Pilots who film indoors, in gardens and close to people want a very small camera quadcopter, flown through goggles, with guarded propellers. It should record 4K on board and send a live picture. We are a specialist maker selling through hobby dealers. They repair at the counter, so motors, propellers and the flight electronics must change with hand tools and no soldering. Pilots also want lights of settable colour.

The camera set is already chosen: a two-lens head 19 mm wide with an M2 thread each side, and two 29 mm recorder boards with M2 holes on a 20 mm square. Propellers and motors must interchange with the trade's common spares.

It flies in dry weather at 0 to 40 °C, over grass and dust, and will hit walls. We have plastics and rubber moulding, machining, sheet metal, printing, routing and board assembly; suppliers cover castings, heat treatment, coatings and catalogue electronics.

| Subject | Target or limit |
|---|---|
| Volume | 5,000 a year |
| Class | 85 mm motor diagonal |
| Size without aerials and battery | 130 x 130 x 60 mm |
| Mass without battery | 80 g |
| Battery | four cells, 15.2 V, 450 mAh, 52 x 25 x 12 mm, 52 g, XT30 plug |
| Full thrust | 1.8 N per rotor |
| Gentle flight | 5 min |
| Camera tilt, set by hand | at least 0 to 35° up |
| Knock on the roof | 30 N |
| Radio and picture range, open ground | 300 m |
| Propeller fit | 51 mm, 1.5 mm shaft, two M2 at 5 mm |
| Motor fit | four M2 on a 9 mm circle |
| Set-up | micro-B USB, plug body 10.6 x 8.5 mm, propellers on, battery off |
| Works cost | 110 euros |

The designer's answer:

**What 85 mm leaves for guards**

An 85 mm diagonal puts the motors on a 60 mm square. The propellers measure 50.9 mm over the tips, so 9.1 mm remains between neighbours for two tip gaps and two guard walls. I bore the guards to 53.2 mm, which gives 1.15 mm at the tip. The walls are 1.2 mm at the foot and 0.9 mm at the flared top, and the guards stay 2.6 mm apart there. Across the craft that makes 117.4 mm.

The blades sweep from about 14.7 to 18.9 mm above the floor and the guards stand from 13.6 to 20.1 mm. Only on the inner side, under the flight board, do I lower them to 17.4 mm. That side faces the craft's own middle, so no wall or curtain meets it.

**One moulded frame, or plate and rings**

The usual alternative is a carbon plate with four separate guards. That means five pieces, their screws, and a joint at each place that hits the wall. At 5,000 a year and 110 euros I prefer one moulding that carries everything, shaped so that its mould needs no slides. Polypropylene gives way in a knock and is light: the frame is about 11 g, and the same volume in ABS would be about 13 g.

Each guard holds its motor seat by four struts 1.9 mm wide and one arm of 4.4 mm. They spiral in on a cone that falls at 32°, leaving over 3 mm under the outer blades. If five equal thin struts shared 1.8 N, each would take 0.36 N. Even as a plain cantilever, 0.36 N x 32 mm / 1.1 mm³ is 10 MPa, against a yield of some 25 MPa at 40 °C, so thrust doesn't size them; crashes do, and those need drop tests.

**Stacking the middle**

The battery hangs under the centre, where it can be changed without touching the camera. On top it would take the place of the canopy and recorder. Above it come the deck, the flight board, the recorder and the roof, whose crown is at about 53.5 mm. I put the processor and four 12 A speed controllers on one board. A second board and its gap would take some 6 mm, nearly all that the height limit leaves.

Four posts serve both sides: the board stands on them on silicone dampers and the deck is screwed up under them. The USB socket faces down through a window in the deck. The battery and the sole under it cover that window, so they have to be off before a plug goes in.

Full thrust is 7.2 N on about 139 g with battery, or 52 m/s². The 52 g pack and its 2 g sole then pull 2.8 N on their elastic band; I design for 2.9 N.

Deck and tail plate are 1.5 mm phenolic laminate. Carbon would be stiffer, but it costs more, and with about 3 MPa in the deck I don't need it. The 110 euros settle it. For the 300 m range the video antenna runs out behind the tail, clear of the boards and the battery.

**The motors**

Ideal power for 1.8 N through a 51 mm disc is 1.8^1.5 / √(2 x 1.2 x 0.00204) = 34.5 W. At about 65 % that is 53 W on the shaft. I expect about 49,000 rpm, so the torque is 10 mN m. A motor of 5,000 rpm/V gives 1.9 mN m per ampere: 5.3 A covers it, and the 12 A controllers allow 23 mN m for speeding up. Unloaded it would reach 76,000 rpm at 15.2 V.

Complete motors can be bought with this mounting. I buy the wound stator, magnets and bearings and machine the rest, which leaves me free to set the height from seat to propeller face, 11 mm, and with it the blades in the guards. If the cost is missed, this is the first choice to reopen.

The base is turned in 7075 with both bearing seats in one chucking. The hardened shaft is pressed into the bell cap up to a collar, which rests on the upper bearing. Thrust pulls the rotor up, so a clip and shim under the lower bearing carry it into the base's shoulder. End float is 0.1 mm.

The magnets sit inside a steel ring, so speed presses them outward into it: 0.07 g at 6.6 mm and 76,000 rpm is 29 N each. Their upper ends stand in a comb on the cap that spaces them.

**Propellers**

Four blades get more thrust out of a fixed diameter than two, at some cost in current. Five minutes on 80 % of 450 mAh allows 4.3 A, and I estimate about 2 A in a hover, so there is room. They are moulded in nylon, in two hands. At 49,000 rpm a blade pulls about 50 N on 7 mm² at the hub, or 7 MPa.

**Canopy and camera**

The canopy is a 1.1 mm nylon shell that holds the camera, recorder and transmitter, so they lift off as one unit. Its mould needs three slides, one for each cheek and one for the nose. I accept them, because side openings let air in and the lenses out.

The camera turns on one M2 screw in each cheek. Tightening the screws clamps it. A servo would add mass for an angle that is set before take-off. Lugs inside stop the head at level, and the brow stops the filter at 43°.

Two feet and two roof wells carry the canopy. Of a 30 N knock above the recorder about 21.5 N goes to the wells, 10.8 N each. The stays under them lean in by 3.0 mm: 10.8 x 3.0 / 3.0 mm³ is 11 MPa, which polypropylene holds. But a knock right above one well puts 30 N on its stay: 30 MPa, past yield. The stays must grow inward from 1.9 to about 2.6 mm, with deeper notches in the flight board.

**Leads, assembly and repair**

Three leads from each motor run beside the broad arm to a keyed plug under the flight board. Deck and canopy have one keyed plug each, with 20 mm of slack. Of the leads, only the battery's are soldered to the board; they, their plug and the capacitor are sold with it. A tie on the rear left arm takes a pull on the battery plug.

The motors are built first and screwed to their seats. Then come the flight board, the motor plugs, the deck with receiver and lights, and the loaded canopy on four screws. Propellers, lens filter and the battery's sole go on last. To change a motor, the dealer takes off the battery with its sole and the motor's propeller, drops the deck, pulls the plug and undoes four screws.

**Check against the brief**

- Diagonal: met, 84.9 mm.
- Size: met, 118.3 mm long with the battery plug, 117.4 mm wide and about 53.5 mm high. With the battery on, the craft lands on the battery's underside, about 8 mm below the motor screws. A stone could pierce a bare pack there and start a fire, so the band also holds a stiff sole under it: 0.8 mm of glass-epoxy, 52 x 24.8 mm and 2.0 g. A millimetre of polypropylene would weigh 1.2 g but be only about a seventh as stiff. The model has no pack and shows the sole drawn up to the deck's pads. Before release, drop tests on stones must show that the sole shields the pack and stays in place; they may ask for a thicker one.
- Mass: missed, at about 87 g with the sole, of which some 43 g is bought parts. Reaching 80 g would take about a sixth out of all the rest, so I ask the buyer, before any mould is cut, whether 87 g may stand, plus the LEDs and the flight board's chips, which it leaves out.
- Battery, propeller and motor fits: met, with deck slots that let the band open to 28 mm for a 25 mm pack, two M2 at 5 mm and four M2 on 9 mm. A trade motor also needs our plug and, to keep the blades in the guards, our 11 mm height within 1 mm; common ones have to be checked.
- Lights: two bars under the deck are wired for addressable colour LEDs. These and the flight board's chips aren't in the model yet; their mass has to be checked.
- Thrust, flight time and range: to be tested. The hover estimate gives about ten minutes.
- Tilt: met, 0 to 43°. Whether the clamp holds in flight is to be tested.
- Roof knock: missed above one well until the stays are thicker; the pierced roof is to be tested.
- USB: met, with a window of 11.4 x 9.2 mm.
- Repair without soldering: met for motors, propellers, the flight board and the receiver. The receiver is soldered to its leads, so it changes only together with the deck, which we stock from release as a spare with receiver and lights wired in. The video transmitter misses it, being soldered in; it needs a plug, or the buyer's yes to a loaded canopy as the spare.
- Dust and 40 °C: not shown; the bearings are shielded but the boards are open, so both need trials before release.
- Volume: moulding serves it for frame, canopy and propellers; the hours to machine and balance 20,000 motors have to be worked out.
- Cost: not costed; that must be done before any mould is cut. The slide-free frame, single flight board and phenolic plates serve it.

Weak spots that stay open: full thrust draws about 21 A through a plug rated 15 A with 30 A peaks, so it is for bursts only; the small motor plugs then carry 5.3 A, over twice their continuous rating, and must give way to a stronger type unless their maker allows such bursts. So after a burst the flight board itself eases the thrust down to 0.6 N per rotor, and allows the next burst only when the plugs have had time to cool. That leaves 2.4 N for a weight of 1.36 N, enough to climb. The pack then gives about 21 x (0.6 / 1.8)^1.5 = 4 A, and a motor lead carries 5.3 x 0.6 / 1.8 = 1.8 A. How long both kinds of plug bear full thrust, and how fast they cool at these currents, has to be measured before any craft ships; the flight board's times are set from that. There is no fuse or switch; the radio's disarm and the plug are the stops, if the buyer agrees. Each bell needs balancing with putty, for which we buy a rig. Only 0.5 mm of metal separates the shaft bore from the propeller threads, as the standard hole spacing dictates; the press fit there has to be worked out. Polypropylene loses toughness near freezing, so the drop tests belong at 0 °C.

design.py (build123d, millimetres) builds the pieces and their assembly, and ends with product, the parts list, where each made piece names the folder of its shop programs. Its other words: bodies: what moves as one, the first standing still; joins: how the copies of a body hold; joints: a tree, each at 0 in the pose drawn; holds_by: the pair that keeps a setting, or hand, or load; stops: copies that meet at the end of a range; cables: drawn only; order: each copy with the way it comes from, and how far; show: about six seconds of the product at work; in_place: wound, tied or threaded where it sits; yearly: how many are made in a year; spec: the ratings, loads, sizes and flows of such a product; drives: what moves each axis; tools: tool points with their payload; balances: it walks, flies, swims or balances; tolerances: datums, sizes and fits that matter, by piece. Part 1 of 2:

FILE: design.py
import functools
import math

from build123d import *


# x forward, y left, z up; the craft stands on the heads of its motor screws.
MOTOR_XY = 30
DRAFT = 1
UP = (Align.CENTER, Align.CENTER, Align.MIN)
DOWN = (Align.CENTER, Align.CENTER, Align.MAX)
SIDES = (-1, 1)
# rotor 1 to 4: x side, y side, hand (1 turns anticlockwise from above), angle of a blade
ROTORS = [(-1, -1, 1, 24), (1, -1, -1, 127), (-1, 1, -1, 68), (1, 1, 1, 71)]

# ---- Frame
GUARD_Z0, GUARD_Z1, FLARE_Z = 13.6, 20.1, 17.4
BORE_R, FLARE_R, FLARE_ROUND = 26.6, 27.8, 4.5
GUARD_R0, GUARD_R1, GUARD_SWEEP = 27.8, 28.7, 40
SEAT_Z0, SEAT_T, SEAT_BORE = 1.2, 2.2, 5
RECESS_D, RECESS_DEPTH = 14.9, 0.2  # locates the motor
SEAT_EYE_D, SEAT_EYE_R, SEAT_EYE_ANGLE = 1.8, 7.6, 48
SEAT_Z1 = SEAT_Z0 + SEAT_T
BOWL_R, BOWL_END, BOWL_RISE = 9, 27.4, 11.6  # the struts lie flat to this radius, then climb to the guard
STRUT_W, ARM_W, STRUT_COUNT, STRUT_START = 1.9, 4.4, 5, -3
STRUT_ARC = [(27.6, -0.5), (14, 25), (8.4, 112)]  # radius, angle
ARM = 3  # which strut is the broad one
WEB_AT, WEB_R, WEB_T, WEB_ARC = 42.6, 8.2, 1.2, 110
LINK = (2.4, 6)
TRAY_HALF, TRAY_T, TRAY_WALL, TRAY_OPEN = 21, 1.4, 1.4, 16.6  # the flight board's well; it has a floor only round the posts
RELIEF_HALF = 15.2  # the guards are lowered under the flight board
SOCKET_RELIEF_W = 13.2  # and thinned beside the motor sockets
BOARD_POST_D, PILOT_14, PILOT_2, PILOT_DEPTH = 3.6, 1.1, 1.55, 4.8
POST_WAIST = 12.8  # where the holes of board screw and deck screw meet
STAY_AT, STAY_Z, STAY_W, STAY_ROOT_W = 11.6, 31.5, 4.2, 6.6  # the two stays under the canopy's wells
STAY_BACK = [(15.7, FLARE_Z - 1), (15.45, 26.5), (13.5, STAY_Z)]  # radius, height
STAY_UNDER = [(13.9, GUARD_Z0 - 1), (13.7, 22.6), (12.2, 26), (9.4, 28.8)]  # with a haunch under the knee
FOOT_X, FOOT_Y, FOOT_Z, FOOT_D = 55, 6.3, 15.5, 4.2
SHELF_EAR = 2.6
SHELF = [(49, 15), (52.6, 15), (57.1, 7.6), (55, 3.8), (53.2, 2.6)]  # its left half
HOOK_ANGLE, HOOK_W, HOOK_ROOT, HOOK_GAP, HOOK_T = 30, 6, 2, 1, 1.2
CLEAR_2, CLEAR_14 = 2.2, 1.6

# ---- Deck: the square plate under the frame's four posts, turned 45 degrees, that the pack is strapped to
PLATE_T, PLATE_ROUND, SLOT_W = 1.5, 1, 2.4
DECK_Z0, DECK_SIZE, DECK_CORNER_CUT = 7.2, 33.4, 3
DECK_Z1 = DECK_Z0 + PLATE_T
DECK_SLOT_X, DECK_SLOT_L = -15, 8
USB_WINDOW = (11.4, 9.2)  # passes the largest micro-B plug, 10.6 x 8.5
BAND, BAND_SLOT_L, BAND_X, BAND_Y = (5, 0.8), 7, 2.3, 13.6  # the battery band round a 25 mm pack
PAD, PAD_T, PAD_Y = (24, 5), 2, 7.7  # one each side of the window
SOLE, SOLE_T = (52, 2 * BAND_Y - SLOT_W), 0.8  # shields the pack from stones
TIE_HOLE_D = 2.8

# ---- Canopy
WALL = 1.1
LEAN, LEAN_Z = 0.05, 30  # the flanks lean in from this height; they also widen below it
PLAN = [(-52, 4.2), (-47, 5.6), (-40, 7.8), (-30, 11.2), (-18, 14.5), (-6, 16.7), (6, 17.5), (16, 17.3), (23, 15.9), (31, 13.3), (39, 11.2),
        (47, 9.4), (53, 8.4), (60, 7.6)]  # x, half width
# sections: crown x, z; lower end x, z; drop from crown to shoulder; size of the shoulder's round
ROWS = [
    (-50, 33.4, -50, 14, 0.9, 1.5),
    (-40, 33.7, -40, 14, 2.0, 1.7),
    (-29, 35.8, -29, 14, 4.1, 2.0),
    (-18, 39.2, -18, 14, 6.5, 2.4),
    (-7, 42.9, -7, 14, 7.7, 2.8),
    (4, 46.2, 4, 14, 7.6, 3.0),
    (15, 49.2, 15, 14, 6.7, 3.0),
    (25, 51.5, 23, 14, 6.0, 3.0),
    (34, 53.1, 28.5, 14, 7.0, 3.0),
    (42.3, 52.4, 32.5, 14, 7.0, 2.8),
    (48.2, 47.1, 35.5, 14, 4.4, 2.4),
    (51.8, 39.2, 38, 13.6, 2.6, 2.2),
    (53.9, 30.5, 40, 13, 1.5, 2.0),
    (54.9, 21.8, 41.5, 12, 1.0, 1.8),
    (55.4, 13, 42.5, 10.5, 0.8, 1.8),
]
SKIRT = [(-47.3, 32.2), (-43, 30.6), (-36, 28.5), (-27, 27), (-16, 27), (-7.5, 28.7), (-1, 32.6), (4, 36), (9, 36.3), (15.4, 34.3), (22, 32.2),
         (30, 30.6), (37.5, 29.6), (42.5, 27.5), (47, 25), (51, 22.6), (53.4, 19.5)]
# cheek openings: x, z of the corners, and the radius that rounds them
CHEEK = [
    ([(22.6, 45.2), (33.5, 45), (40.4, 41.4), (40, 38.8), (36.9, 37.6), (35, 32.6)], 0.9),
    ([(35.4, 45.5), (39.4, 45.7), (39.2, 43.3)], 0.3),
    ([(45.8, 40), (42.4, 31.6), (50.9, 25.8), (50.2, 33.5)], 1.3),
]
PIVOT_X, PIVOT_Z, PIVOT_SEAT_Y, PIVOT_SEAT_D, PIVOT_PAD_W = 39.3, 35, 10.5, 4.2, 5
NOSE_W, NOSE_Z0, BROW_X, BROW_R = 12.6, 25.2, 40.3, 4.5
ARCH_W, ARCH_Z = 8.6, 23
ARCH_FROM = 51
LUG_X, LUG_Y, LUG_Z, LUG_L = 42.7, 7, 40, 1.6  # stops the camera at level
FOOT_WEB = [(53, FOOT_Z), (FOOT_X, FOOT_Z), (54.7, 20), (53.9, 25), (53.1, 29), (52.7, 29)]
RAIL = [(35, 4.8, 50.2, 0.8), (41.5, 6.2, 49.2, 1.3), (46.6, 7, 44.8, 1.5), (50.2, 7.3, 38, 1.6), (52.7, 7.3, 30, 1.6), (54.3, 6.9, 22.5, 1.6),
        (55, 6.4, 17, 1.5)]  # x, y, z, radius
SLIT = [(27.6, 6.4), (35, 6.6), (42.5, 8.0), (35, 8.4)]
SLIT_RIM = [(26, 6.2), (33, 6.9), (41, 8.3), (33, 9)]  # the sunk lid round each slit
SEAM, SEAM_W, SEAM_DEPTH = [(22.9, 45), (22.3, 31)], 0.3, 0.15  # down each cheek from its window: x, z
HEX_BIG, HEX_SMALL = 3.3, 2.1  # across corners
BIG_HEXES = [(6.6, 8.6), (12, 8.6), (4.1, 12.9), (9.2, 12.9), (14.3, 12.9)]
SMALL_HEXES = [(-15.3, 5.3), (-17.5, 7.3), (-19.7, 9.4), (-18.9, 4.4), (-21.5, 6.6), (-29.7, 5.3), (-31.9, 7.4)]
CHEVRON_X, CHEVRON_PITCH, CHEVRON_HALF, CHEVRON_SWEEP, CHEVRON_W = 4, 5.9, 4.6, 4.2, 1.9
GROOVES = [[(9.7, 0), (1.9, 9.3), (-5, 10.2)], [(9.7, 0), (15.7, 9.6), (22.9, 10.1)]]
GROOVE_W, GROOVE_DEPTH = 1.3, 0.35
SCOOP = [(12.5, 48.3, 0.6), (16, 49.9, 4.6), (19.6, 50.9, 5.4)]  # x, top, half width
INTAKE_X, INTAKE = 20.6, (2.8, 10.4)
FORK = [(-17.3, 0), (-26, 2.1), (-38, 3.1), (-51, 4.3)]
TAIL_X, TAIL_Y, TAIL_Z, TAIL_BOSS_D, BRIDGE_W = -38.7, 2.7, 26.5, 3.2, 3.2
WELL_XY = STAY_AT / math.sqrt(2)
WELL_D, WELL_WALL, WELL_FLOOR = 4.1, 0.8, 1.5

# ---- Recorder: two 29 mm boards, M2 holes on a 20 mm square
REC_X, REC_SIZE, REC_HOLES, REC_T, REC_CORNER = 9.5, 29, 20, 1, 3.5
REC_Z0, REC_GAP = 30.3, 3  # gap
REC_Z1 = REC_Z0 + REC_T + REC_GAP
REC_BOSS_D, CUSHION_D, CUSHION_T = 4, 4.4, 1  # the cushions are drawn squeezed from 1.2
PUSH_FIT = 0.04  # grip of filter, card and plug sleeves
CARD = (11, 15, 0.8)  # microSD
REC_PAD_Y, REC_PAD_PITCH, REC_PAD_T = -13.2, 2.5, 0.5
REC_USB_X, REC_USB_OUT, REC_USB_L = -1, 1.1, 5.4  # it stands out so far that a seated plug's body stays outside the skirt
REC_POINTS = [(REC_X + a * REC_HOLES / 2, b * REC_HOLES / 2) for a in SIDES for b in SIDES]

# ---- Camera: 19 x 20 head, about its tilt axis
CAM_W, CAM_H, CAM_TILT = 19, 20, 21
CAM_BACK, CAM_WAIST, CAM_NECK, LENS_FRONT, CAM_UP = -3.5, 1.5, 5, 12, 1
CAM_BODY_W, CAM_NECK_W, CAM_BOSS_D, CAM_THREAD = 17, 11, 4.6, 3.8
LENS_D, LENS_PITCH, GLASS_D = 9.4, 10.2, 7
FILTER_W, FILTER_FROM, FILTER_FRONT, FILTER_RIM, FILTER_GLASS_T = 11, 9.3, 13.2, 0.9, 0.7
TILT_RANGE = [-21, 22]  # from level, on the lugs, up to the brow
SOCKET, SOCKET_Y, SOCKET_TOP = (6.8, 3.2, 6.5), -7.4, 8.3
SENSOR_T = 0.9

# ---- Motor: 1204 outrunner, 9 slots, 12 poles; z from the underside of its base
BASE_D, BASE_T, MOUNT_PCD = 14.6, 2, 9  # four M2 on a 9 mm circle
BASE_VENT_D, BASE_VENT_PCD = 4.763, 13.2  # scallops of a 3/16 inch cutter
BEARING_BORE, BEARING_D, BEARING_W, RACE_D = 2, 5, 2.5, 2.9  # MR52ZZ
BEARING_SEAT_D = 4.99  # N7
TUBE_D, TUBE_TOP, TUBE_WAIST, STEP_D = 6.4, 7.6, 4.3, 6.9
STATOR_D, STATOR_H, STATOR_Z, SLOTS = 12, 4, 3.3, 9
YOKE_D, TOOTH_W, SHOE_T, SLOT_GAP = 7.8, 1.2, 0.55, 0.9
COIL_R0, COIL_R1, COIL_W, COIL_OVER = 4, 5.2, 2.7, 0.8
POLES, AIR_GAP, MAGNET_H, MAGNET_ARC = 12, 0.2, 4.5, 24
COMB_BORE, COMB_H, POCKET_ARC = 12.6, 0.6, 24.4  # the cap's rim ends in a comb with a pocket for each magnet
RING_D, RING_BORE, RING_Z0, RING_Z1 = 15.5, 14.5, 3.1, 9.3
MAGNET_TOP = RING_Z0 + MAGNET_H
COMB_Z = MAGNET_TOP - COMB_H
MAGNET_SEAT_D = 13.9  # below the cap's spigot the ring is thicker, to carry the magnets' flux
MAGNET_SEAT_TOP = COMB_Z - (RING_BORE - MAGNET_SEAT_D) / 2
CAP_D, CAP_UNDER, CAP_TOP, CAP_FLAT_D, CAP_RIM, CAP_BEVEL = 16, 8.3, 11, 9, 0.4, (0.4, 0.3)
VENT_D, VENT_PCD, VENTS = 2.8, 10.8, 8
GLUE_GAP = 0.04
SHAFT_D, SHAFT_TIP_D, SHAFT_Z0, MOTOR_LENGTH, CAP_BORE, SHAFT_SEAT_D = 2, 1.5, -1.5, 15.8, 2, 2.02
SHAFT_STEP = CAP_TOP - 0.1  # where the tip begins
# journal, collar and seat: the cap is pressed down on to the collar, which bears on the upper inner ring
SHAFT_FLANK = [(SHAFT_D / 2, TUBE_TOP), (RACE_D / 2, TUBE_TOP), (RACE_D / 2, CAP_UNDER), (SHAFT_SEAT_D / 2, CAP_UNDER),
               (SHAFT_SEAT_D / 2, SHAFT_STEP - 0.25), (SHAFT_TIP_D / 2, SHAFT_STEP)]
SHIM_D, SHIM_T, CLIP_T, CLIP_GROOVE_D, CLIP_GROOVE_W = 3, 0.2, 0.4, 1.5, 0.5  # DIN 6799 1.5
END_FLOAT = 0.1  # of bearings and shim between the shaft's collar and its clip
CLIP_Z = -SHIM_T - END_FLOAT - CLIP_T
CHAMFER, EDGE_BREAK = 0.2, 0.1

# ---- Propeller: 51 mm, four blades, 1.5 mm bore, two M2 at 5 mm
HUB_D, HUB_H, HUB_BORE, HUB_SCREWS, BLADES = 9, 5, 1.5, 5, 4
HUB_SCREW_ANGLE, HUB_POCKET_D, HUB_POCKET_H = 135, 2, 3.8
# radius; leading edge: ahead, height; trailing edge: behind, height; greatest thickness. The tip turns up in a small winglet.
BLADE = [(3.2, 2.4, 4, -2.2, 1.1, 1.3), (6.2, 4.3, 4.3, -2.7, 0.8, 1.1), (9.8, 5.2, 4.35, -3.2, 0.7, 1), (13.8, 5.1, 4.35, -3.3, 1, 0.9),
         (18, 4.3, 4.2, -3, 1.8, 0.8), (22, 3.1, 4, -2.3, 2.7, 0.75), (24.2, 2.1, 3.9, -1.7, 3.1, 0.75), (25.4, 1.4, 4.2, -1.3, 3.5, 0.75)]
BLADE_CAMBER, TRAILING_EDGE_T = 0.05, 0.3
AEROFOIL = [(0, 0.7), (0.12, 0.92), (0.3, 1), (0.6, 0.96), (0.85, 0.82)]  # share of the chord, share of the greatest thickness

# ---- Flight board: 28.5 mm square, turned 45 degrees, notches on a 26 mm square
FC_SIZE, FC_HOLES, FC_T, FC_NOTCH_D, FC_TURN = 28.5, 26, 1, 3, 45
FC_CORNER_CUT, FC_EDGE_NOTCH = 2.2, (7.2, 0.9)
FC_POST = FC_HOLES / math.sqrt(2)
FC_POSTS = [(FC_POST, 0), (0, FC_POST), (-FC_POST, 0), (0, -FC_POST)]
DAMPER_D, DAMPER_BORE, DAMPER_LIP, DAMPER_TIP, DAMPER_SQUEEZE = 5, 1.5, 1.1, 3.2, 0.35
DAMPER_H = 2 * DAMPER_LIP + FC_T
FC_Z = FLARE_Z + DAMPER_LIP
BATTERY_X, BATTERY_Y, CAPACITOR_HOLE_X, CAPACITOR_HOLE_Y = -14.3, 2.5, -12.5, 1  # plus on the left
USB_X, USB_H, USB_L = 10.8, 2.5, 4.9  # micro-B, facing down through the deck

# ---- Keyed plugs: pins, pitch, the socket's width and height, height with the plug in
PLUGS = {"motor": (3, 1.25, 3.2, 4.2, 5.7),  # Molex PicoBlade 53047
         "deck": (4, 1, 2.9, 4.25, 6.3), "canopy": (5, 1, 2.9, 4.25, 6.3)}  # JST SH
PLUG_END, PLUG_OFFSET, PLUG_WALL, PLUG_FLOOR, PLUG_KEY = 1.5, 0.45, 0.45, 1.2, 0.6
MOTOR_SOCKET_X, MOTOR_SOCKET_Y, PIN_D, PIN_HOLE_D, PIN_L = 3.3, 12.6, 0.35, 0.5, 2.2
SIGNAL_SOCKETS = {"deck": (6.3, 1, 90), "canopy": (-1.1, -5.95, 0)}  # along and across the board's edges, turn

# ---- Small parts
LIGHT_L, LIGHT_W, LIGHT_T, LIGHT_PAD_X, LIGHT_PAD_PITCH = 24, 4.6, 0.8, 10.9, 1.3
PLATE_X1, PLATE_HALF, PLATE_EAR = -17, 7, 2.2
TAPE, TAPE_T, FOAM_CORNER = (12, 8), 1, 2
VTX_X, VTX, VTX_T, VTX_SOCKET_X, VTX_SOCKET_H = -24, (14, 13), 0.8, -5.6, 1.3
VTX_Z = TAIL_Z + TAPE_T
VTX_SHIELD_H, VTX_TIE_X = 1.7, -23.5
UFL_Y, UFL_D, UFL_BASE, UFL_BASE_T = -0.4, 2, 2.6, 0.35  # U.FL socket
ANTENNA_YAW, ANTENNA_Z, ANTENNA_TIE_AT = -4, 0.7, 6.2
ANTENNA = [(26.5, 1.1), (31, 2.3), (44.5, 4.1), (58.2, 2.4)]  # distance from its plug to the end of each step, diameter
RX_X, RX, RX_T, RX_CHIP_H, RX_TIE_Y = -5.4, (8.6, 14.6), 0.8, 0.9, 2.8
CAPACITOR_X, CAPACITOR_Z, CAPACITOR_D, CAPACITOR_L, CAPACITOR_LEG = -5.5, 14.7, 5, 11, 0.5
XT30_AT, XT30_HEADING, XT30, XT30_PITCH = (-52.5, 31), 135, (10, 10.2, 5.2), 5  # XT30U-M: minus on the chamfered side
CUP_D, CUP_L, SLEEVE_L, SLEEVE_T = 2.6, 3.7, 6.5, 0.25  # solder cups in shrunk sleeves
MENU_PLUG_AT, MENU_PLUG = (32.6, -10.5, 8.7), (4.3, 4.4, 3.2)
TIE_W, TIE_T, AERIAL_D = 2, 0.6, 0.8
LEAD_TIE, LEAD_TIE_ALONG = (4.8, 4), 0.42  # round the battery leads on the rear left arm, outboard of the pack
BATTERY_LEAD_D, PHASE_LEAD_D, SIGNAL_LEAD_D, FLAT_LEAD_T = 1.8, 0.9, 0.6, 0.4  # 20, 26 and 30 AWG


def polar(r, angle):
    return r * math.cos(math.radians(angle)), r * math.sin(math.radians(angle))


def taper(height):
    return height * math.tan(math.radians(DRAFT))


def turned(points):
    """A solid of revolution about z from (radius, z) corners."""
    with BuildPart() as part:
        with BuildSketch(Plane.XZ):
            with BuildLine():
                Polyline(*points, close=True)
            make_face()
        revolve(axis=Axis.Z)
    return part.part


def drafted_pin(d, z0, z1):
    """A round boss or core pin that is d across at z0 and grows toward z1."""
    return turned([(0, z0), (d / 2, z0), (d / 2 + taper(abs(z1 - z0)), z1), (0, z1)])


def pilot(d, mouth, floor):
    """A moulded hole that is d across half way down."""
    return drafted_pin(d - taper(abs(floor - mouth)), floor, mouth)


def outline(points, radius=0):
    with BuildSketch() as sketch:
        with BuildLine():
            Polyline(*points, close=True)
        make_face()
        if radius:
            fillet(sketch.vertices(), radius)
    return sketch.sketch


def upright(face, z0, z1):
    """A plan outline drawn up from z0 to z1."""
    return extrude(Plane.XY.offset(z0) * face, z1 - z0, dir=(0, 0, 1), mode=Mode.PRIVATE)


def across(face, half=30):
    """A side outline (x, z) drawn through the craft."""
    return extrude(Plane.XZ * face, half, both=True, mode=Mode.PRIVATE)


def both_sides(points):
    """A half outline (x, y), with its mirror image across the centre line."""
    return points + [(x, -y) for x, y in points[::-1] if y]


# ================================================================ Canopy

def half_width(x, z):
    """Half the canopy's width, on a smooth curve through PLAN."""
    k = min(max(sum(x > p[0] for p in PLAN) - 1, 0), len(PLAN) - 2)
    slope = lambda i: (PLAN[min(i + 1, len(PLAN) - 1)][1] - PLAN[max(i - 1, 0)][1]) / (PLAN[min(i + 1, len(PLAN) - 1)][0] - PLAN[max(i - 1, 0)][0])
    (x0, y0), (x1, y1) = PLAN[k], PLAN[k + 1]
    t, h = (x - x0) / (x1 - x0), x1 - x0
    y = (1 + 2 * t) * (1 - t) ** 2 * y0 + t * (1 - t) ** 2 * h * slope(k) + t * t * (3 - 2 * t) * y1 + t * t * (t - 1) * h * slope(k + 1)
    return y * (1 - LEAN * (z - LEAN_Z) / 12)


def canopy_section(k, inset):
    """Crowned roof, round shoulders and flanks of row k, inset inside the skin."""
    x, z, x_low, z_low, drop, blend = ROWS[k]
    before, after = ROWS[max(k - 1, 0)], ROWS[min(k + 1, len(ROWS) - 1)]
    along = Vector(after[0] - before[0], 0, after[1] - before[1]).normalized()
    past = along * inset * ((k == len(ROWS) - 1) - (k == 0))
    crown = Vector(x, 0, z) + Vector(along.Z, 0, -along.X) * inset + past
    way = (Vector(x_low, 0, z_low) + past - crown).normalized()
    depth = (Vector(x_low, 0, z_low) + past - crown).length + inset
    drop, blend = drop * (1 - 0.05 * inset), blend - 0.4 * inset

    def flank(down):
        p = crown + way * down
        return Vector(p.X, half_width(p.X, p.Z) - 1.03 * inset, p.Z)

    wall = [flank(drop + blend + (depth - drop - blend) * i / 4) for i in range(5)]
    side = Edge.make_spline(wall, parameters=[0, 1, 2, 3, 4])
    corner = wall[0] - side.tangent_at(0) * blend
    eave = Vector(corner.X, 0, corner.Z)
    peak = crown * 2 - eave
    roof_end = corner + (peak - corner).normalized() * blend
    top = crown * 2 - Vector(roof_end.X, 0, roof_end.Z)
    corner_in = roof_end + (roof_end - top).normalized() * blend
    flip = lambda p: Vector(p.X, -p.Y, p.Z)
    shoulder = [roof_end, (roof_end + corner_in * 2) / 3, (wall[0] + corner * 2) / 3, wall[0]]
    return Wire([
        Edge.make_spline([flip(p) for p in wall[::-1]], parameters=[0, 1, 2, 3, 4]),
        Edge.make_bezier(*[flip(p) for p in shoulder[::-1]]),
        Edge.make_bezier(flip(roof_end), top, roof_end),
        Edge.make_bezier(*shoulder),
        side,
        Edge.make_line(wall[-1], flip(wall[-1])),
    ])


@functools.cache
def canopy_skin(inset=0):
    return Solid.make_loft([canopy_section(k, inset) for k in range(len(ROWS))])


@functools.cache
def canopy_room():
    """The inside. At each pivot it is flat and as wide as the camera, with a lug ahead."""
    flats = Pos(PIVOT_X, 0, PIVOT_Z + PIVOT_PAD_W / 2) * Box(PIVOT_PAD_W, CAM_W, 12, align=DOWN, mode=Mode.PRIVATE)
    pads = [Pos(PIVOT_X, s * (CAM_W / 2 + 2), PIVOT_Z + 5) * Box(PIVOT_PAD_W, 4, 16, mode=Mode.PRIVATE) for s in SIDES]
    lug = outline([(LUG_X, LUG_Y), (LUG_X + LUG_L, LUG_Y), (LUG_X + LUG_L, LUG_Y + 4), (LUG_X, LUG_Y + 4)])
    lug = extrude(Plane.XY.offset(LUG_Z) * lug, 10, dir=(0, 0, 1), taper=-DRAFT, mode=Mode.PRIVATE)
    return canopy_skin(WALL).fuse(flats).cut(*pads, lug, lug.mirror(Plane.XZ))


def rail(side):
    spots = [Vector(x, side * y, z) for x, y, z, _ in RAIL]
    ways = [spots[min(k + 1, len(spots) - 1)] - spots[max(k - 1, 0)] for k in range(len(spots))]
    return Solid.make_loft([Wire.make_circle(r[3], Plane(p, x_dir=Vector(w.Z, 0, -w.X), z_dir=w)) for p, w, r in zip(spots, ways, RAIL)])


def scoop():
    rib = lambda x, top, half: Wire.make_polygon([(x, -half - 2, top - 3), (x, -half, top - 0.02 * half * half), (x, 0, top),
            (x, half, top - 0.02 * half * half), (x, half + 2, top - 3)])
    return Solid.make_loft([rib(*row) for row in SCOOP], ruled=True)


@functools.cache
def nose_window():
    """The lens opening, drawn forward out of the nose."""
    with BuildSketch(Plane.YZ.offset(BROW_X - 1)) as front:
        with Locations((0, NOSE_Z0)):
            Rectangle(NOSE_W, 32, align=(Align.CENTER, Align.MIN))
        fillet(front.vertices().group_by(Axis.Y)[0], NOSE_W / 2 - 0.4)
    with BuildSketch() as plan:
        with Locations((BROW_X, 0)):
            Rectangle(40, NOSE_W, align=(Align.MIN, Align.CENTER))
        fillet(plan.vertices().group_by(Axis.X)[0], BROW_R)
    return extrude(front.sketch, 40, mode=Mode.PRIVATE) & upright(plan.sketch, 0, 60)


def nose_arch():
    with BuildSketch(Plane.YZ.offset(ARCH_FROM)) as arch:
        with Locations((0, ARCH_Z)):
            Rectangle(ARCH_W, 15, align=(Align.CENTER, Align.MAX))
        fillet(arch.vertices().group_by(Axis.Y)[-1], 3)
    return extrude(arch.sketch, 30, mode=Mode.PRIVATE)


def skirt_cut():
    """All that lies under the flanks' lower edge."""
    first, last = SKIRT[0], SKIRT[-1]
    with BuildSketch() as under:
        with BuildLine():
            Spline(*SKIRT)
            Polyline(last, (62, last[1]), (62, 0), (-60, 0), (-60, 36), (first[0], 36), first)
        make_face()
    return across(under.sketch)


def almond(points, side):
    with BuildSketch() as eye:
        with BuildLine():
            rear, inner, front, outer = [(x, side * y) for x, y in points]
            ThreePointArc(rear, inner, front)
            ThreePointArc(front, outer, rear)
        make_face()
    return eye.sketch


def roof_openings():
    with BuildSketch() as vents:
        for s in SIDES:
            with Locations(*[(x, s * y) for x, y in BIG_HEXES]):
                RegularPolygon(HEX_BIG / 2, 6, rotation=30)
            with Locations(*[(x, s * y) for x, y in SMALL_HEXES]):
                RegularPolygon(HEX_SMALL / 2, 6)
            add(almond(SLIT, s))
        for k in range(3):
            tip = CHEVRON_X - k * CHEVRON_PITCH
            add(outline([(tip, 0), (tip - CHEVRON_SWEEP, CHEVRON_HALF), (tip - CHEVRON_SWEEP - CHEVRON_W, CHEVRON_HALF), (tip - CHEVRON_W, 0),
                         (tip - CHEVRON_SWEEP - CHEVRON_W, -CHEVRON_HALF), (tip - CHEVRON_SWEEP, -CHEVRON_HALF)]))
        with Locations((INTAKE_X, 0)):
            RectangleRounded(*INTAKE, 0.6)
        add(outline(both_sides(FORK)))
        with Locations((TAIL_X, 0)):
            Rectangle(BRIDGE_W, 12, mode=Mode.SUBTRACT)
    return upright(vents.sketch, 29, 60)


def roof_grooves():
    with BuildSketch() as cross:
        for s in SIDES:
            add(almond(SLIT_RIM, s))
            for line in GROOVES:
                for (x0, y0), (x1, y1) in zip(line, line[1:]):
                    with Locations(((x0 + x1) / 2, s * (y0 + y1) / 2)):
                        SlotCenterToCenter(math.hypot(x1 - x0, y1 - y0), GROOVE_W, rotation=math.degrees(math.atan2(s * (y1 - y0), x1 - x0)))
    return upright(cross.sketch, 38, 60) - canopy_skin().moved(Pos(0, 0, -GROOVE_DEPTH))


def cheek_seams():
    line = outline([(x + SEAM_W / 2, z) for x, z in SEAM] + [(x - SEAM_W / 2, z) for x, z in SEAM[::-1]])
    return across(line) - canopy_skin(SEAM_DEPTH)


@functools.cache
def well_bores():
    """Two screw wells in the roof, with a clearance hole in each floor."""
    floor = STAY_Z + WELL_FLOOR
    bore = turned([(0, STAY_Z), (CLEAR_2 / 2, STAY_Z), (CLEAR_2 / 2, floor), (WELL_D / 2, floor), (WELL_D / 2 + taper(12), floor + 12),
                   (0, floor + 12)])
    return [bore.moved(Pos(-WELL_XY, s * WELL_XY)) for s in SIDES]


@functools.cache
def canopy_outside():
    """The canopy as a solid body, with all that is shaped from outside."""
    with BuildPart() as body:
        add(canopy_skin())
        add([rail(s) for s in SIDES])
        add(scoop())
        add(roof_grooves(), mode=Mode.SUBTRACT)
        add(cheek_seams(), mode=Mode.SUBTRACT)
        add(skirt_cut(), mode=Mode.SUBTRACT)
        for corners, radius in CHEEK:
            add(across(outline(corners, radius)), mode=Mode.SUBTRACT)
        add(nose_window(), mode=Mode.SUBTRACT)
        add(nose_arch(), mode=Mode.SUBTRACT)
        add(roof_openings(), mode=Mode.SUBTRACT)
        add(well_bores(), mode=Mode.SUBTRACT)
        with Locations(*[Plane((PIVOT_X, s * PIVOT_SEAT_Y, PIVOT_Z), z_dir=(0, s, 0)) for s in SIDES]):
            Cylinder(PIVOT_SEAT_D / 2, 3, align=UP, mode=Mode.SUBTRACT)
            Cylinder(CLEAR_2 / 2, 4, mode=Mode.SUBTRACT)
    return body.part


@functools.cache
def canopy_bosses():
    """What hangs from the roof: recorder bosses, screw wells and tail bosses"""
    with BuildPart() as bosses:
        with Locations(*REC_POINTS):
            add(drafted_pin(REC_BOSS_D, REC_Z1 + REC_T, 55))
        with Locations(*[(-WELL_XY, s * WELL_XY) for s in SIDES]):
            add(drafted_pin(WELL_D + 2 * WELL_WALL, STAY_Z, 55))
        with Locations(*[(TAIL_X, s * TAIL_Y) for s in SIDES]):
            add(drafted_pin(TAIL_BOSS_D - 0.2, TAIL_Z, 55))
        add(canopy_skin(WALL / 2), mode=Mode.INTERSECT)
        for x, y in REC_POINTS:
            with Locations((x, y, REC_Z1 + REC_T)):
                add(pilot(PILOT_2, 0, (PILOT_DEPTH - 0.3) * (2 if x > REC_X else 1)), mode=Mode.SUBTRACT)
        with Locations(*[(TAIL_X, s * TAIL_Y, TAIL_Z) for s in SIDES]):
            add(pilot(PILOT_14, 0, PILOT_DEPTH - 0.3), mode=Mode.SUBTRACT)
        add(well_bores(), mode=Mode.SUBTRACT)
    return bosses.part


@functools.cache
def foot_pilots():
    return [pilot(PILOT_2, 0, PILOT_DEPTH).moved(Pos(FOOT_X, s * FOOT_Y, FOOT_Z)) for s in SIDES]


@functools.cache
def canopy_feet():
    """The rails end in two round feet; a web runs from their backs up into the nose."""
    rings = [(FOOT_X, FOOT_Z, FOOT_D / 2), (FOOT_X - 0.1, FOOT_Z + 2.5, FOOT_D / 2 - 0.05), (FOOT_X - 0.9, FOOT_Z + 9, 1.35),
             (FOOT_X - 1.9, FOOT_Z + 15, 0.5)]
    with BuildPart() as feet:
        for s in SIDES:
            add(Solid.make_loft([Wire.make_circle(r, Plane((x, s * (FOOT_Y + (z - FOOT_Z) * 0.07), z))) for x, z, r in rings], ruled=True))
        add(across(outline(FOOT_WEB), FOOT_Y))
        add([nose_window(), nose_arch()], mode=Mode.SUBTRACT)
    return feet.part


@functools.cache
def canopy_hollow():
    """The room that the core forms."""
    return canopy_room().cut(canopy_bosses(), canopy_feet(), *well_bores())


def make_canopy():
    with BuildPart() as canopy:
        add(canopy_outside())
        add(canopy_room(), mode=Mode.SUBTRACT)
        add([canopy_bosses(), canopy_feet()])
        add(foot_pilots(), mode=Mode.SUBTRACT)
    return canopy.part


# ================================================================ Frame

MOTOR_POINTS = [(a * MOTOR_XY, b * MOTOR_XY) for a, b, _, _ in ROTORS]
MOUNT_HOLES = [polar(MOUNT_PCD / 2, 45 + 90 * k) for k in range(4)]
BASE_VENTS = [polar(BASE_VENT_PCD / 2, 90 * k) for k in range(4)]
CAP_VENTS = [polar(VENT_PCD / 2, 360 * (k + 0.5) / VENTS) for k in range(VENTS)]
HUB_HOLES = [polar(s * HUB_SCREWS / 2, HUB_SCREW_ANGLE) for s in SIDES]
POCKETS = [360 * (k + 0.5) / POLES for k in range(POLES)]
TIE_HOLES = [(RX_X + s * (RX[0] + TIE_T) / 2, RX_TIE_Y) for s in SIDES]
QUARTERS = [Rot(0, 0, 90 * k) for k in range(4)]
REAR_DIAGONALS = [Rot(0, 0, 180 + 45 * s) for s in SIDES]


def in_each_guard(shape):
    """A shape drawn about the front left motor, mirrored into all four guards."""
    left = shape.moved(Pos(MOTOR_XY, MOTOR_XY))
    front = [left, left.mirror(Plane.XZ)]
    return front + [one.mirror(Plane.YZ) for one in front]


def bowl(z):
    """The line (radius, height) that the struts follow, from height z at the seat."""
    return [(0, z), (BOWL_R, z), (BOWL_END, z + BOWL_RISE)]


def strut_line(k):
    start = STRUT_START + 360 * k / STRUT_COUNT
    return Edge.make_three_point_arc(*[polar(r, start + angle) for r, angle in STRUT_ARC])


def spokes():
    """Five spiral struts that close round the motor's seat; the inmost is the broad arm."""
    with BuildSketch() as struts:
        Circle(STRUT_ARC[-1][0])
        for k in range(STRUT_COUNT):
            SlotArc(strut_line(k), ARM_W if k == ARM else STRUT_W)
    with BuildSketch() as plan:
        add(Face(struts.sketch.face().outer_wire()))
        with PolarLocations(SEAT_EYE_R, STRUT_COUNT, STRUT_START + SEAT_EYE_ANGLE):
            Circle(SEAT_EYE_D / 2, mode=Mode.SUBTRACT)
        Circle(SEAT_BORE / 2, mode=Mode.SUBTRACT)
        with Locations(*MOUNT_HOLES):
            Circle(CLEAR_2 / 2, mode=Mode.SUBTRACT)
    recess = [(RECESS_D / 2, SEAT_Z1), (RECESS_D / 2, SEAT_Z1 - RECESS_DEPTH), (0, SEAT_Z1 - RECESS_DEPTH)]
    return upright(plan.sketch, 0, GUARD_Z1) & turned(bowl(SEAT_Z0) + bowl(SEAT_Z1)[:0:-1] + recess)


def web():
    """The concave wall between two guards."""
    centre, thin = WEB_AT + WEB_T / 2 + WEB_R, taper(GUARD_Z1 - GUARD_Z0)
    with BuildPart() as wall:
        with BuildSketch(Plane.XZ):
            add(outline([(WEB_R + thin, GUARD_Z0), (WEB_R + WEB_T - thin, GUARD_Z0), (WEB_R + WEB_T, GUARD_Z1), (WEB_R, GUARD_Z1)]))
        revolve(axis=Axis.Z, revolution_arc=WEB_ARC)
    return wall.part.moved(Pos(centre, 0) * Rot(0, 0, 180 - WEB_ARC / 2))


def shelf_outline():
    """The shelf under the canopy's feet."""
    with BuildSketch() as shelf:
        add(outline(both_sides(SHELF)))
        with Locations(*[(FOOT_X, s * FOOT_Y) for s in SIDES]):
            Circle(SHELF_EAR)
    return shelf.sketch


def hook():
    """The hook on a rear guard, drawn at +x of the motor."""
    root, out = BORE_R, GUARD_R1 + HOOK_GAP
    plan = outline([(root, HOOK_W / 2), (out + HOOK_T, HOOK_W / 2), (out + HOOK_T, -HOOK_W / 2), (out, -HOOK_W / 2), (out, HOOK_W / 2 - HOOK_ROOT),
                    (root, HOOK_W / 2 - HOOK_ROOT)])
    return extrude(Plane.XY.offset(GUARD_Z1) * plan, GUARD_Z1 - GUARD_Z0, dir=(0, 0, -1), taper=DRAFT, mode=Mode.PRIVATE)


def stay_slice(side):
    """A side outline, cut to the tapering width of a stay."""
    foot = STAY_UNDER[0][1]
    width = outline([(-STAY_ROOT_W / 2, foot), (STAY_ROOT_W / 2, foot), (STAY_W / 2, STAY_Z), (-STAY_W / 2, STAY_Z)])
    return across(outline(side)) & extrude(Plane.YZ * width, 20, dir=(1, 0, 0), mode=Mode.PRIVATE)


def stay():
    """A post on a rear guard that leans in under a well of the canopy, drawn along +x."""
    tip = STAY_UNDER[-1][0]
    with BuildPart() as post:
        add(stay_slice([*STAY_BACK, (tip, STAY_Z), (tip, STAY_BACK[0][1])]))
        with Locations((STAY_AT, 0, STAY_Z)):
            add(pilot(PILOT_2, 0, -PILOT_DEPTH - 1), mode=Mode.SUBTRACT)
    return post.part


def under_stay():
    """The steel that forms a stay's underside comes up past the guard."""
    return stay_slice([*STAY_UNDER, (STAY_UNDER[-1][0], STAY_UNDER[0][1])])


def board_seat():
    """The room that the flight board, its dampers and its motor sockets take from the guards."""
    with BuildPart() as room:
        with BuildSketch(Plane.XY.offset(FLARE_Z)):
            Rectangle(2 * RELIEF_HALF, 2 * RELIEF_HALF)
            with Locations(*FC_POSTS):
                Circle(DAMPER_TIP + 0.2)
        extrude(amount=GUARD_Z1 - FLARE_Z)
        with BuildSketch(Plane.XY.offset(FLARE_Z)):
            RectangleRounded(SOCKET_RELIEF_W, 2 * RELIEF_HALF, 1)
        extrude(amount=GUARD_Z0 - FLARE_Z, taper=DRAFT)
    return room.part


def make_frame():
    deep = GUARD_Z1 - GUARD_Z0
    throat = (BORE_R + 0.1, FLARE_Z - 0.2)
    with BuildPart() as guard:
        with BuildSketch(Plane.XZ):
            with BuildLine():
                Polyline((GUARD_R1, GUARD_Z1), (0, GUARD_Z1), (0, GUARD_Z0), (GUARD_R0, GUARD_Z0))
                RadiusArc((GUARD_R0, GUARD_Z0), (GUARD_R1, GUARD_Z1), GUARD_SWEEP)
            make_face()
        revolve(axis=Axis.Z)
    with BuildPart() as bore:
        with BuildSketch(Plane.XZ):
            with BuildLine():
                Polyline((FLARE_R, GUARD_Z1), (0, GUARD_Z1), (0, GUARD_Z0), (BORE_R, GUARD_Z0), throat)
                RadiusArc(throat, (FLARE_R, GUARD_Z1), FLARE_ROUND)
            make_face()
        revolve(axis=Axis.Z)
    collar = turned([(0, GUARD_Z0), (GUARD_R1 + 0.05 + taper(deep), GUARD_Z0), (GUARD_R1 + 0.05, GUARD_Z1), (0, GUARD_Z1)])
    collars = [collar.moved(Pos(x, y)) for x, y in MOTOR_POINTS]
    with BuildPart() as pocket:
        for half, floor in ((TRAY_HALF - TRAY_WALL, TRAY_T), (TRAY_OPEN, 0)):
            with BuildSketch(Plane.XY.offset(GUARD_Z0 + floor)):
                Rectangle(2 * half, 2 * half)
            extrude(amount=deep - floor, taper=-DRAFT)
        add(collars, mode=Mode.SUBTRACT)
    with BuildPart() as frame:
        with Locations(*MOTOR_POINTS):
            add(guard.part)
        # webs and links between the guards
        add([web().moved(q) for q in QUARTERS])
        with BuildSketch(Plane.XY.offset(GUARD_Z1)):
            with PolarLocations(MOTOR_XY, 4):
                Rectangle(*LINK)
        extrude(amount=GUARD_Z0 - GUARD_Z1, taper=DRAFT)
        # well for the flight board
        with BuildSketch(Plane.XY.offset(GUARD_Z1)):
            Rectangle(2 * TRAY_HALF, 2 * TRAY_HALF)
        extrude(amount=-deep, taper=DRAFT)
        add(pocket.part, mode=Mode.SUBTRACT)
        # shelf for the canopy's feet, with a cheek up each guard
        add(upright(shelf_outline(), GUARD_Z0, FOOT_Z))
        for ring in collars[1::2]:
            add(upright(shelf_outline(), FOOT_Z, GUARD_Z1) & ring)
        add(in_each_guard(hook().moved(Rot(0, 0, -HOOK_ANGLE)))[2:])
        with Locations(*MOTOR_POINTS):
            add(bore.part, mode=Mode.SUBTRACT)
        add(board_seat(), mode=Mode.SUBTRACT)
        # posts: the flight board stands on them, the deck hangs under them
        with Locations(*FC_POSTS):
            add([drafted_pin(BOARD_POST_D, end, GUARD_Z0) for end in (DECK_Z1, FLARE_Z)])
            add([drafted_pin(PILOT_14 - 0.05, POST_WAIST, mouth) for mouth in (DECK_Z1, FLARE_Z)], mode=Mode.SUBTRACT)
        add([stay().moved(d) for d in REAR_DIAGONALS])
        add([under_stay().moved(d) for d in REAR_DIAGONALS], mode=Mode.SUBTRACT)
        with Locations(*[(FOOT_X, s * FOOT_Y) for s in SIDES]):
            Cylinder(CLEAR_2 / 2, FOOT_Z, align=UP, mode=Mode.SUBTRACT)
        add(in_each_guard(spokes()))
    return frame.part


def make_deck():
    with BuildPart() as deck:
        with BuildSketch() as plan:
            Rectangle(DECK_SIZE, DECK_SIZE, rotation=FC_TURN)
            chamfer(plan.vertices(), DECK_CORNER_CUT)
            fillet(plan.vertices(), PLATE_ROUND)
            with Locations((USB_X, 0)):
                RectangleRounded(*USB_WINDOW, SLOT_W / 2, mode=Mode.SUBTRACT)
            with Locations((DECK_SLOT_X, 0)):
                SlotOverall(DECK_SLOT_L, SLOT_W, rotation=90, mode=Mode.SUBTRACT)
            with Locations(*[(BAND_X, s * BAND_Y) for s in SIDES]):
                SlotOverall(BAND_SLOT_L, SLOT_W, mode=Mode.SUBTRACT)
            with Locations(*TIE_HOLES):
                Circle(TIE_HOLE_D / 2, mode=Mode.SUBTRACT)
            with Locations(*FC_POSTS):
                Circle(CLEAR_14 / 2, mode=Mode.SUBTRACT)
        extrude(amount=PLATE_T)
    return deck.part


# ================================================================ Motor

def make_motor_base():
    seat, waist = BEARING_SEAT_D / 2, TUBE_WAIST / 2
    with BuildPart() as base:
        add(turned([
            (seat + CHAMFER, 0), (BASE_D / 2 - CHAMFER, 0), (BASE_D / 2, CHAMFER), (BASE_D / 2, BASE_T - CHAMFER), (BASE_D / 2 - CHAMFER, BASE_T),
            (STEP_D / 2, BASE_T), (STEP_D / 2, STATOR_Z), (TUBE_D / 2, STATOR_Z), (TUBE_D / 2, TUBE_TOP - CHAMFER), (TUBE_D / 2 - CHAMFER, TUBE_TOP),
            (seat + CHAMFER, TUBE_TOP), (seat, TUBE_TOP - CHAMFER), (seat, TUBE_TOP - BEARING_W), (waist, TUBE_TOP - BEARING_W),
            (waist, BEARING_W), (seat, BEARING_W), (seat, CHAMFER)]))
        with Locations(*MOUNT_HOLES):
            Cylinder(1, BASE_T, align=UP, mode=Mode.SUBTRACT)  # M2
        with Locations(*BASE_VENTS):
            Cylinder(BASE_VENT_D / 2, BASE_T, align=UP, mode=Mode.SUBTRACT)
    return base.part


def sector(r0, r1, z, height, arc):
    """A piece of a ring, centred on +x."""
    with BuildPart() as part:
        with BuildSketch(Plane.XZ.rotated((0, 0, -arc / 2))):
            with Locations((r0, z)):
                Rectangle(r1 - r0, height, align=(Align.MIN, Align.MIN))
        revolve(axis=Axis.Z, revolution_arc=arc)
    return part.part


def make_bell_cap():
    """Once ring and magnets have cured on it, the bell is balanced with dabs of putty inside its rim."""
    spigot, bore = (RING_BORE - GLUE_GAP) / 2, CAP_BORE / 2
    pocket = sector(STATOR_D / 2, CAP_D / 2, COMB_Z, COMB_H, POCKET_ARC)
    with BuildPart() as cap:
        add(turned([
            (bore, CAP_UNDER + EDGE_BREAK), (bore + EDGE_BREAK, CAP_UNDER), (COMB_BORE / 2, CAP_UNDER), (COMB_BORE / 2, COMB_Z),
            (spigot - CHAMFER, COMB_Z), (spigot, COMB_Z + CHAMFER), (spigot, RING_Z1), (CAP_D / 2, RING_Z1), (CAP_D / 2, RING_Z1 + CAP_RIM),
            (CAP_D / 2 - CAP_BEVEL[0], RING_Z1 + CAP_RIM + CAP_BEVEL[1]), (CAP_FLAT_D / 2, CAP_TOP), (bore, CAP_TOP)]))
        add([pocket.moved(Rot(0, 0, angle)) for angle in POCKETS], mode=Mode.SUBTRACT)
        with Locations(*CAP_VENTS):
            Cylinder(VENT_D / 2, CAP_TOP, align=UP, mode=Mode.SUBTRACT)
        with Locations(*HUB_HOLES):
            Cylinder(1, CAP_TOP, align=UP, mode=Mode.SUBTRACT)  # M2
    return cap.part


def make_rotor_ring():
    with BuildPart() as ring:
        add(turned([(MAGNET_SEAT_D / 2, RING_Z0), (RING_D / 2, RING_Z0), (RING_D / 2, RING_Z1), (RING_BORE / 2, RING_Z1),
                    (RING_BORE / 2, COMB_Z), (MAGNET_SEAT_D / 2, MAGNET_SEAT_TOP)]))
        chamfer(ring.edges().group_by(Axis.Z)[-1].sort_by(SortBy.RADIUS)[0], EDGE_BREAK)
    return ring.part


def make_motor_shaft():
    r, tip, groove, top = SHAFT_D / 2, SHAFT_TIP_D / 2, CLIP_GROOVE_D / 2, SHAFT_Z0 + MOTOR_LENGTH
    with BuildPart() as shaft:
        add(turned([
            (0, SHAFT_Z0), (r - CHAMFER, SHAFT_Z0), (r, SHAFT_Z0 + CHAMFER), (r, CLIP_Z), (groove, CLIP_Z), (groove, CLIP_Z + CLIP_GROOVE_W), (r,
                    CLIP_Z + CLIP_GROOVE_W),
            *SHAFT_FLANK, (tip, top - CHAMFER), (tip - CHAMFER, top), (0, top)]))
    return shaft.part


def make_stator():
    with BuildPart() as core:
        with BuildSketch(Plane.XY.offset(STATOR_Z)):
            Circle(STATOR_D / 2)
            Circle(STATOR_D / 2 - SHOE_T, mode=Mode.SUBTRACT)
            with PolarLocations(STATOR_D / 2, SLOTS, 180 / SLOTS):
                Rectangle(2, SLOT_GAP, mode=Mode.SUBTRACT)
            with PolarLocations(0.1, SLOTS):
                Rectangle(STATOR_D / 2 - 0.3, TOOTH_W, align=(Align.MIN, Align.CENTER))
            Circle(YOKE_D / 2)
            Circle((TUBE_D + GLUE_GAP) / 2, mode=Mode.SUBTRACT)
        extrude(amount=STATOR_H)
        chamfer(core.edges().filter_by(GeomType.CIRCLE).group_by(SortBy.RADIUS)[0], EDGE_BREAK)
    return core.part


def make_winding():
    """Nine coils, and the ring of connections under them."""
    with BuildPart() as winding:
        with BuildSketch(*[Plane.YZ.rotated((0, 0, 360 * k / SLOTS)).offset(COIL_R0) for k in range(SLOTS)]):
            with Locations((0, STATOR_Z + STATOR_H / 2)):
                RectangleRounded(COIL_W, STATOR_H + 2 * COIL_OVER, 0.9)
                Rectangle(TOOTH_W, STATOR_H, mode=Mode.SUBTRACT)
        extrude(amount=COIL_R1 - COIL_R0)
        with BuildSketch(Plane.XY.offset(STATOR_Z - COIL_OVER + 0.1)):
            Circle(COIL_R1 - 0.1)
            Circle(COIL_R0 + 0.4, mode=Mode.SUBTRACT)
        extrude(amount=0.5)
    return winding.part


def make_magnet():
    return sector(STATOR_D / 2 + AIR_GAP, (MAGNET_SEAT_D - GLUE_GAP) / 2, RING_Z0, MAGNET_H, MAGNET_ARC)


def tube(bore, d, length):
    with BuildPart() as part:
        Cylinder(d / 2, length, align=UP)
        Cylinder(bore / 2, length, align=UP, mode=Mode.SUBTRACT)
    return part.part


def make_bearing_outer():
    with BuildPart() as ring:
        add(tube(RACE_D + 0.2, BEARING_D, BEARING_W))
        fillet(ring.edges().filter_by(GeomType.CIRCLE).group_by(SortBy.RADIUS)[-1], 0.15)
    return ring.part


def make_bearing_inner():
    return tube(BEARING_BORE, RACE_D, BEARING_W)


def make_shim():
    return tube(SHAFT_D + 0.05, SHIM_D, SHIM_T)


def make_clip():
    with BuildPart() as clip:
        with BuildSketch():
            Circle(2)
            Circle(CLIP_GROOVE_D / 2, mode=Mode.SUBTRACT)
            add(outline([(0, 0.64), (0.5, 0.64), (2.2, 1.1), (2.2, -1.1), (0.5, -0.64), (0, -0.64)]), mode=Mode.SUBTRACT)
        extrude(amount=CLIP_T)
    return clip.part


# ================================================================ Propellers

def camber_line(row, hand):
    """The arc along the middle of a blade section, between the centres of its two round edges."""
    r, lead, z_lead, trail, z_trail, thick = row
    front, back = Vector(r, hand * (lead - AEROFOIL[0][1] * thick / 2), z_lead), Vector(r, hand * (trail + TRAILING_EDGE_T / 2), z_trail)
    return Edge.make_three_point_arc(front, (front + back) / 2 + Vector(0, 0, BLADE_CAMBER * (front - back).length), back)

def aerofoil(row, hand):
    arc = camber_line(row, hand)
    stations = [(u, share * row[5]) for u, share in AEROFOIL] + [(1, TRAILING_EDGE_T)]
    over, under = (Edge.make_spline([arc @ u + Vector(s * thick / 2, 0, 0).cross(arc % u) for u, thick in stations],
                                    parameters=[u for u, _ in stations]) for s in SIDES)
    nose = Edge.make_tangent_arc(under @ 0, -(under % 0), over @ 0)
    tail = Edge.make_tangent_arc(over @ 1, over % 1, under @ 1)
    return Wire([nose, over, tail, under])


def blade(hand):
    return Solid.make_loft([aerofoil(row, hand) for row in BLADE])


def propeller(hand):
    with BuildPart() as prop:
        add(drafted_pin(HUB_D, HUB_H, 0))
        with PolarLocations(0, BLADES):
            add(blade(hand))
        Cylinder(HUB_BORE / 2, HUB_H, align=UP, mode=Mode.SUBTRACT)
        with Locations(*HUB_HOLES):
            add(pilot(CLEAR_2, 0, HUB_H), mode=Mode.SUBTRACT)
        with PolarLocations(HUB_SCREWS / 2 + 0.1, 2, HUB_SCREW_ANGLE + 90):
            add(pilot(HUB_POCKET_D, 0, HUB_POCKET_H), mode=Mode.SUBTRACT)
    return prop.part


def make_propeller_ccw():
    return propeller(1)


def make_propeller_cw():
    return propeller(-1)


# ================================================================ Boards and their mounts

def make_flight_board():
    notch_w, notch_deep = FC_EDGE_NOTCH
    with BuildPart() as board:
        with BuildSketch() as plan:
            Rectangle(FC_SIZE, FC_SIZE, rotation=FC_TURN)
            chamfer(plan.vertices(), FC_CORNER_CUT)
            with Locations(*FC_POSTS):
                Circle(FC_NOTCH_D / 2, mode=Mode.SUBTRACT)
            with PolarLocations(FC_SIZE / 2 + 1, 3, FC_TURN, 270):
                RectangleRounded(2 * (notch_deep + 1), notch_w, 0.6, mode=Mode.SUBTRACT)  # for the deck's lead and the stays
            with Locations(*[(CAPACITOR_HOLE_X, s * CAPACITOR_HOLE_Y) for s in SIDES]):
                Circle((CAPACITOR_LEG + 0.2) / 2, mode=Mode.SUBTRACT)
            with Locations(*[spot(at, x)[:2] for at in MOTOR_SOCKETS_AT for x in pin_row("motor")]):
                Circle(PIN_HOLE_D / 2, mode=Mode.SUBTRACT)
        extrude(amount=FC_T)
    return board.part


def make_damper():
    with BuildPart() as damper:
        with BuildSketch():
            Circle(DAMPER_D / 2)
            with Locations((DAMPER_TIP - 1, 0)):
                Circle(1)
            make_hull()
        extrude(amount=DAMPER_H)
        with BuildSketch(Plane.XY.offset(DAMPER_LIP)):
            Circle(DAMPER_D)
            Circle(FC_NOTCH_D / 2, mode=Mode.SUBTRACT)
            with Locations((0.8, 0)):
                Rectangle(DAMPER_D, 2 * DAMPER_D, align=(Align.MIN, Align.CENTER), mode=Mode.SUBTRACT)
        extrude(amount=FC_T, mode=Mode.SUBTRACT)
        Cylinder(DAMPER_BORE / 2, DAMPER_H, align=UP, mode=Mode.SUBTRACT)
    return damper.part


def make_light_bar():
    with BuildPart() as bar:
        with BuildSketch():
            RectangleRounded(LIGHT_L, LIGHT_W, 0.6)
            Circle(CLEAR_14 / 2, mode=Mode.SUBTRACT)
        extrude(amount=LIGHT_T)
    return bar.part


def make_tail_plate():
    rear = TAIL_X - PLATE_EAR
    with BuildPart() as plate:
        with BuildSketch() as plan:
            add(outline(both_sides([(rear, TAIL_Y + PLATE_EAR), (TAIL_X + 2, TAIL_Y + PLATE_EAR), (TAIL_X + 8, PLATE_HALF), (PLATE_X1, PLATE_HALF)]),
                        PLATE_EAR - 0.2))
            with Locations((rear - 0.7, 0)):
                Circle(1.7, mode=Mode.SUBTRACT)
            with Locations(*[(TAIL_X, s * TAIL_Y) for s in SIDES]):
                Circle(CLEAR_14 / 2, mode=Mode.SUBTRACT)
        extrude(amount=PLATE_T)
    return plate.part


def foam(size, thick):
    with BuildPart() as pad:
        with BuildSketch():
            RectangleRounded(*size, FOAM_CORNER)
        extrude(amount=thick)
    return pad.part


def make_battery_pad():
    return foam(PAD, PAD_T)


def make_battery_sole():
    """The band holds it under the pack; without the pack it is drawn up to the pads."""
    with BuildPart() as sole:
        with BuildSketch():
            RectangleRounded(*SOLE, 2)
        extrude(amount=SOLE_T)
    return sole.part


def make_tape_pad():
    return foam(TAPE, TAPE_T)


# ================================================================ Bought units

LENS_Z = [CAM_UP + s * LENS_PITCH / 2 for s in SIDES]


def make_camera_head():
    with BuildPart() as head:
        with BuildSketch(Plane.YZ.offset(CAM_BACK)):
            with Locations((0, CAM_UP)):
                RectangleRounded(CAM_BODY_W, CAM_H, 3.5)
        extrude(amount=CAM_WAIST - CAM_BACK)
        for x, width, corner in ((CAM_WAIST, CAM_BODY_W, 3.5), (CAM_NECK, CAM_NECK_W, 4)):
            with BuildSketch(Plane.YZ.offset(x)):
                with Locations((0, CAM_UP)):
                    RectangleRounded(width, CAM_H, corner)
        loft()
        with BuildSketch(Plane.YZ.offset(CAM_NECK)):
            with Locations(*[(0, z) for z in LENS_Z]):
                Circle(LENS_D / 2)
        extrude(amount=LENS_FRONT - CAM_NECK)
        with BuildSketch(Plane.YZ.offset(LENS_FRONT)):
            with Locations(*[(0, z) for z in LENS_Z]):
                Circle(GLASS_D / 2)
        extrude(amount=-1.5, mode=Mode.SUBTRACT)
        Cylinder(CAM_BOSS_D / 2, CAM_W, rotation=(90, 0, 0))
        with Locations(*[Plane((0, s * CAM_W / 2, 0), z_dir=(0, s, 0)) for s in SIDES]):
            Cylinder(1, CAM_THREAD, align=DOWN, mode=Mode.SUBTRACT)  # M2
    return head.part


def make_lens():
    with BuildPart() as lens:
        with BuildSketch(Plane.XZ):
            with BuildLine():
                Polyline((0, 1.4), (0, 0), (GLASS_D / 2, 0), (GLASS_D / 2, 0.6))
                TangentArc((0, 1.4), (GLASS_D / 2, 0.6), tangent=(1, 0))
            make_face()
        revolve(axis=Axis.Z)
    return lens.part


def make_sensor_board():
    with BuildPart() as board:
        with BuildSketch(Plane.YZ.offset(CAM_BACK)):
            with Locations((0, CAM_UP)):
                RectangleRounded(CAM_BODY_W + 1, CAM_H - 2, 2)
        extrude(amount=-SENSOR_T)
        with Locations((CAM_BACK - SENSOR_T, 0, -4)):
            Box(1.2, 11, 2.6, align=(Align.MAX, Align.CENTER, Align.CENTER))  # socket of the 4K lead
    return board.part


def make_camera_socket():
    with BuildPart() as housing:
        with Locations((CAM_BACK - SENSOR_T, SOCKET_Y, SOCKET_TOP)):
            Box(*SOCKET, align=(Align.MAX, Align.CENTER, Align.MAX))
    return housing.part


def filter_outline(width):
    with BuildSketch() as oval:
        with Locations((0, CAM_UP)):
            SlotCenterToCenter(LENS_PITCH, width, rotation=90)
    return oval.sketch


def make_filter_rim():
    with BuildPart() as rim:
        extrude(Plane.YZ.offset(FILTER_FROM) * filter_outline(FILTER_W), FILTER_FRONT - FILTER_FROM)
        fillet(rim.edges().group_by(Axis.X)[-1], 0.4)
        extrude(Plane.YZ.offset(FILTER_FRONT) * filter_outline(FILTER_W - 2 * FILTER_RIM), -FILTER_GLASS_T - 0.1, mode=Mode.SUBTRACT)
        for depth, d in ((LENS_FRONT - FILTER_FROM, LENS_D - PUSH_FIT), (FILTER_FRONT - FILTER_FROM, GLASS_D + 1)):
            with BuildSketch(Plane.YZ.offset(FILTER_FROM)):
                with Locations(*[(0, z) for z in LENS_Z]):
                    Circle(d / 2)
            extrude(amount=depth, mode=Mode.SUBTRACT)
    return rim.part


def make_filter_glass():
    with BuildPart() as glass:
        extrude(Plane.YZ.offset(FILTER_FRONT - 0.1) * filter_outline(FILTER_W - 2 * FILTER_RIM), -FILTER_GLASS_T)
    return glass.part


def module(size, thick, chips, corner=0.8, holes=0):
    """A bought board with its parts: x, y, length, width, height (under the board if negative)."""
    with BuildPart() as board:
        with BuildSketch():
            RectangleRounded(*size, corner)
            if holes:
                with GridLocations(holes, holes, 2, 2):
                    Circle(CLEAR_2 / 2, mode=Mode.SUBTRACT)
        extrude(amount=thick)
        for x, y, length, width, height in chips:
            with Locations((x, y, thick if height > 0 else 0)):
                Box(length, width, abs(height), align=UP if height > 0 else DOWN)
    return board.part


def make_recorder_main():
    """Card socket, video processor, board-to-board socket, microphones and the row of wire pads."""
    pads = [((k - 2.5) * REC_PAD_PITCH, REC_PAD_Y, 1.4, 2, -REC_PAD_T) for k in range(6)]
    with BuildPart() as board:
        add(module((REC_SIZE, REC_SIZE), REC_T, [(0, 5.5, 14, 15, -1.8), (0, -6.5, 9, 6, -1), (0, -2, 11, 11, 1.2), (-11, 0, 3, 12, REC_GAP),
                (11.5, 0, 2.6, 11, 1.2), (-3, -11.5, 3.8, 3, 1.1), (3, -11.5, 3.8, 3, 1.1), *pads], REC_CORNER, REC_HOLES))
        with Locations((0, 6.5, -0.5)):
            Box(CARD[0] - PUSH_FIT, *CARD[1:], align=DOWN, mode=Mode.SUBTRACT)
    return board.part


def make_recorder_top():
    """Memory, radio shield and regulators"""
    return module((REC_SIZE, REC_SIZE), REC_T, [(1, 0, 13, 13, 1.6), (11, 0, 4, 6, 1.8), (-10, 0, 5, 7, 1), (0, -10.3, 8, 3, 0.8),
            (0, 10.3, 8, 3, 0.8)], REC_CORNER, REC_HOLES)
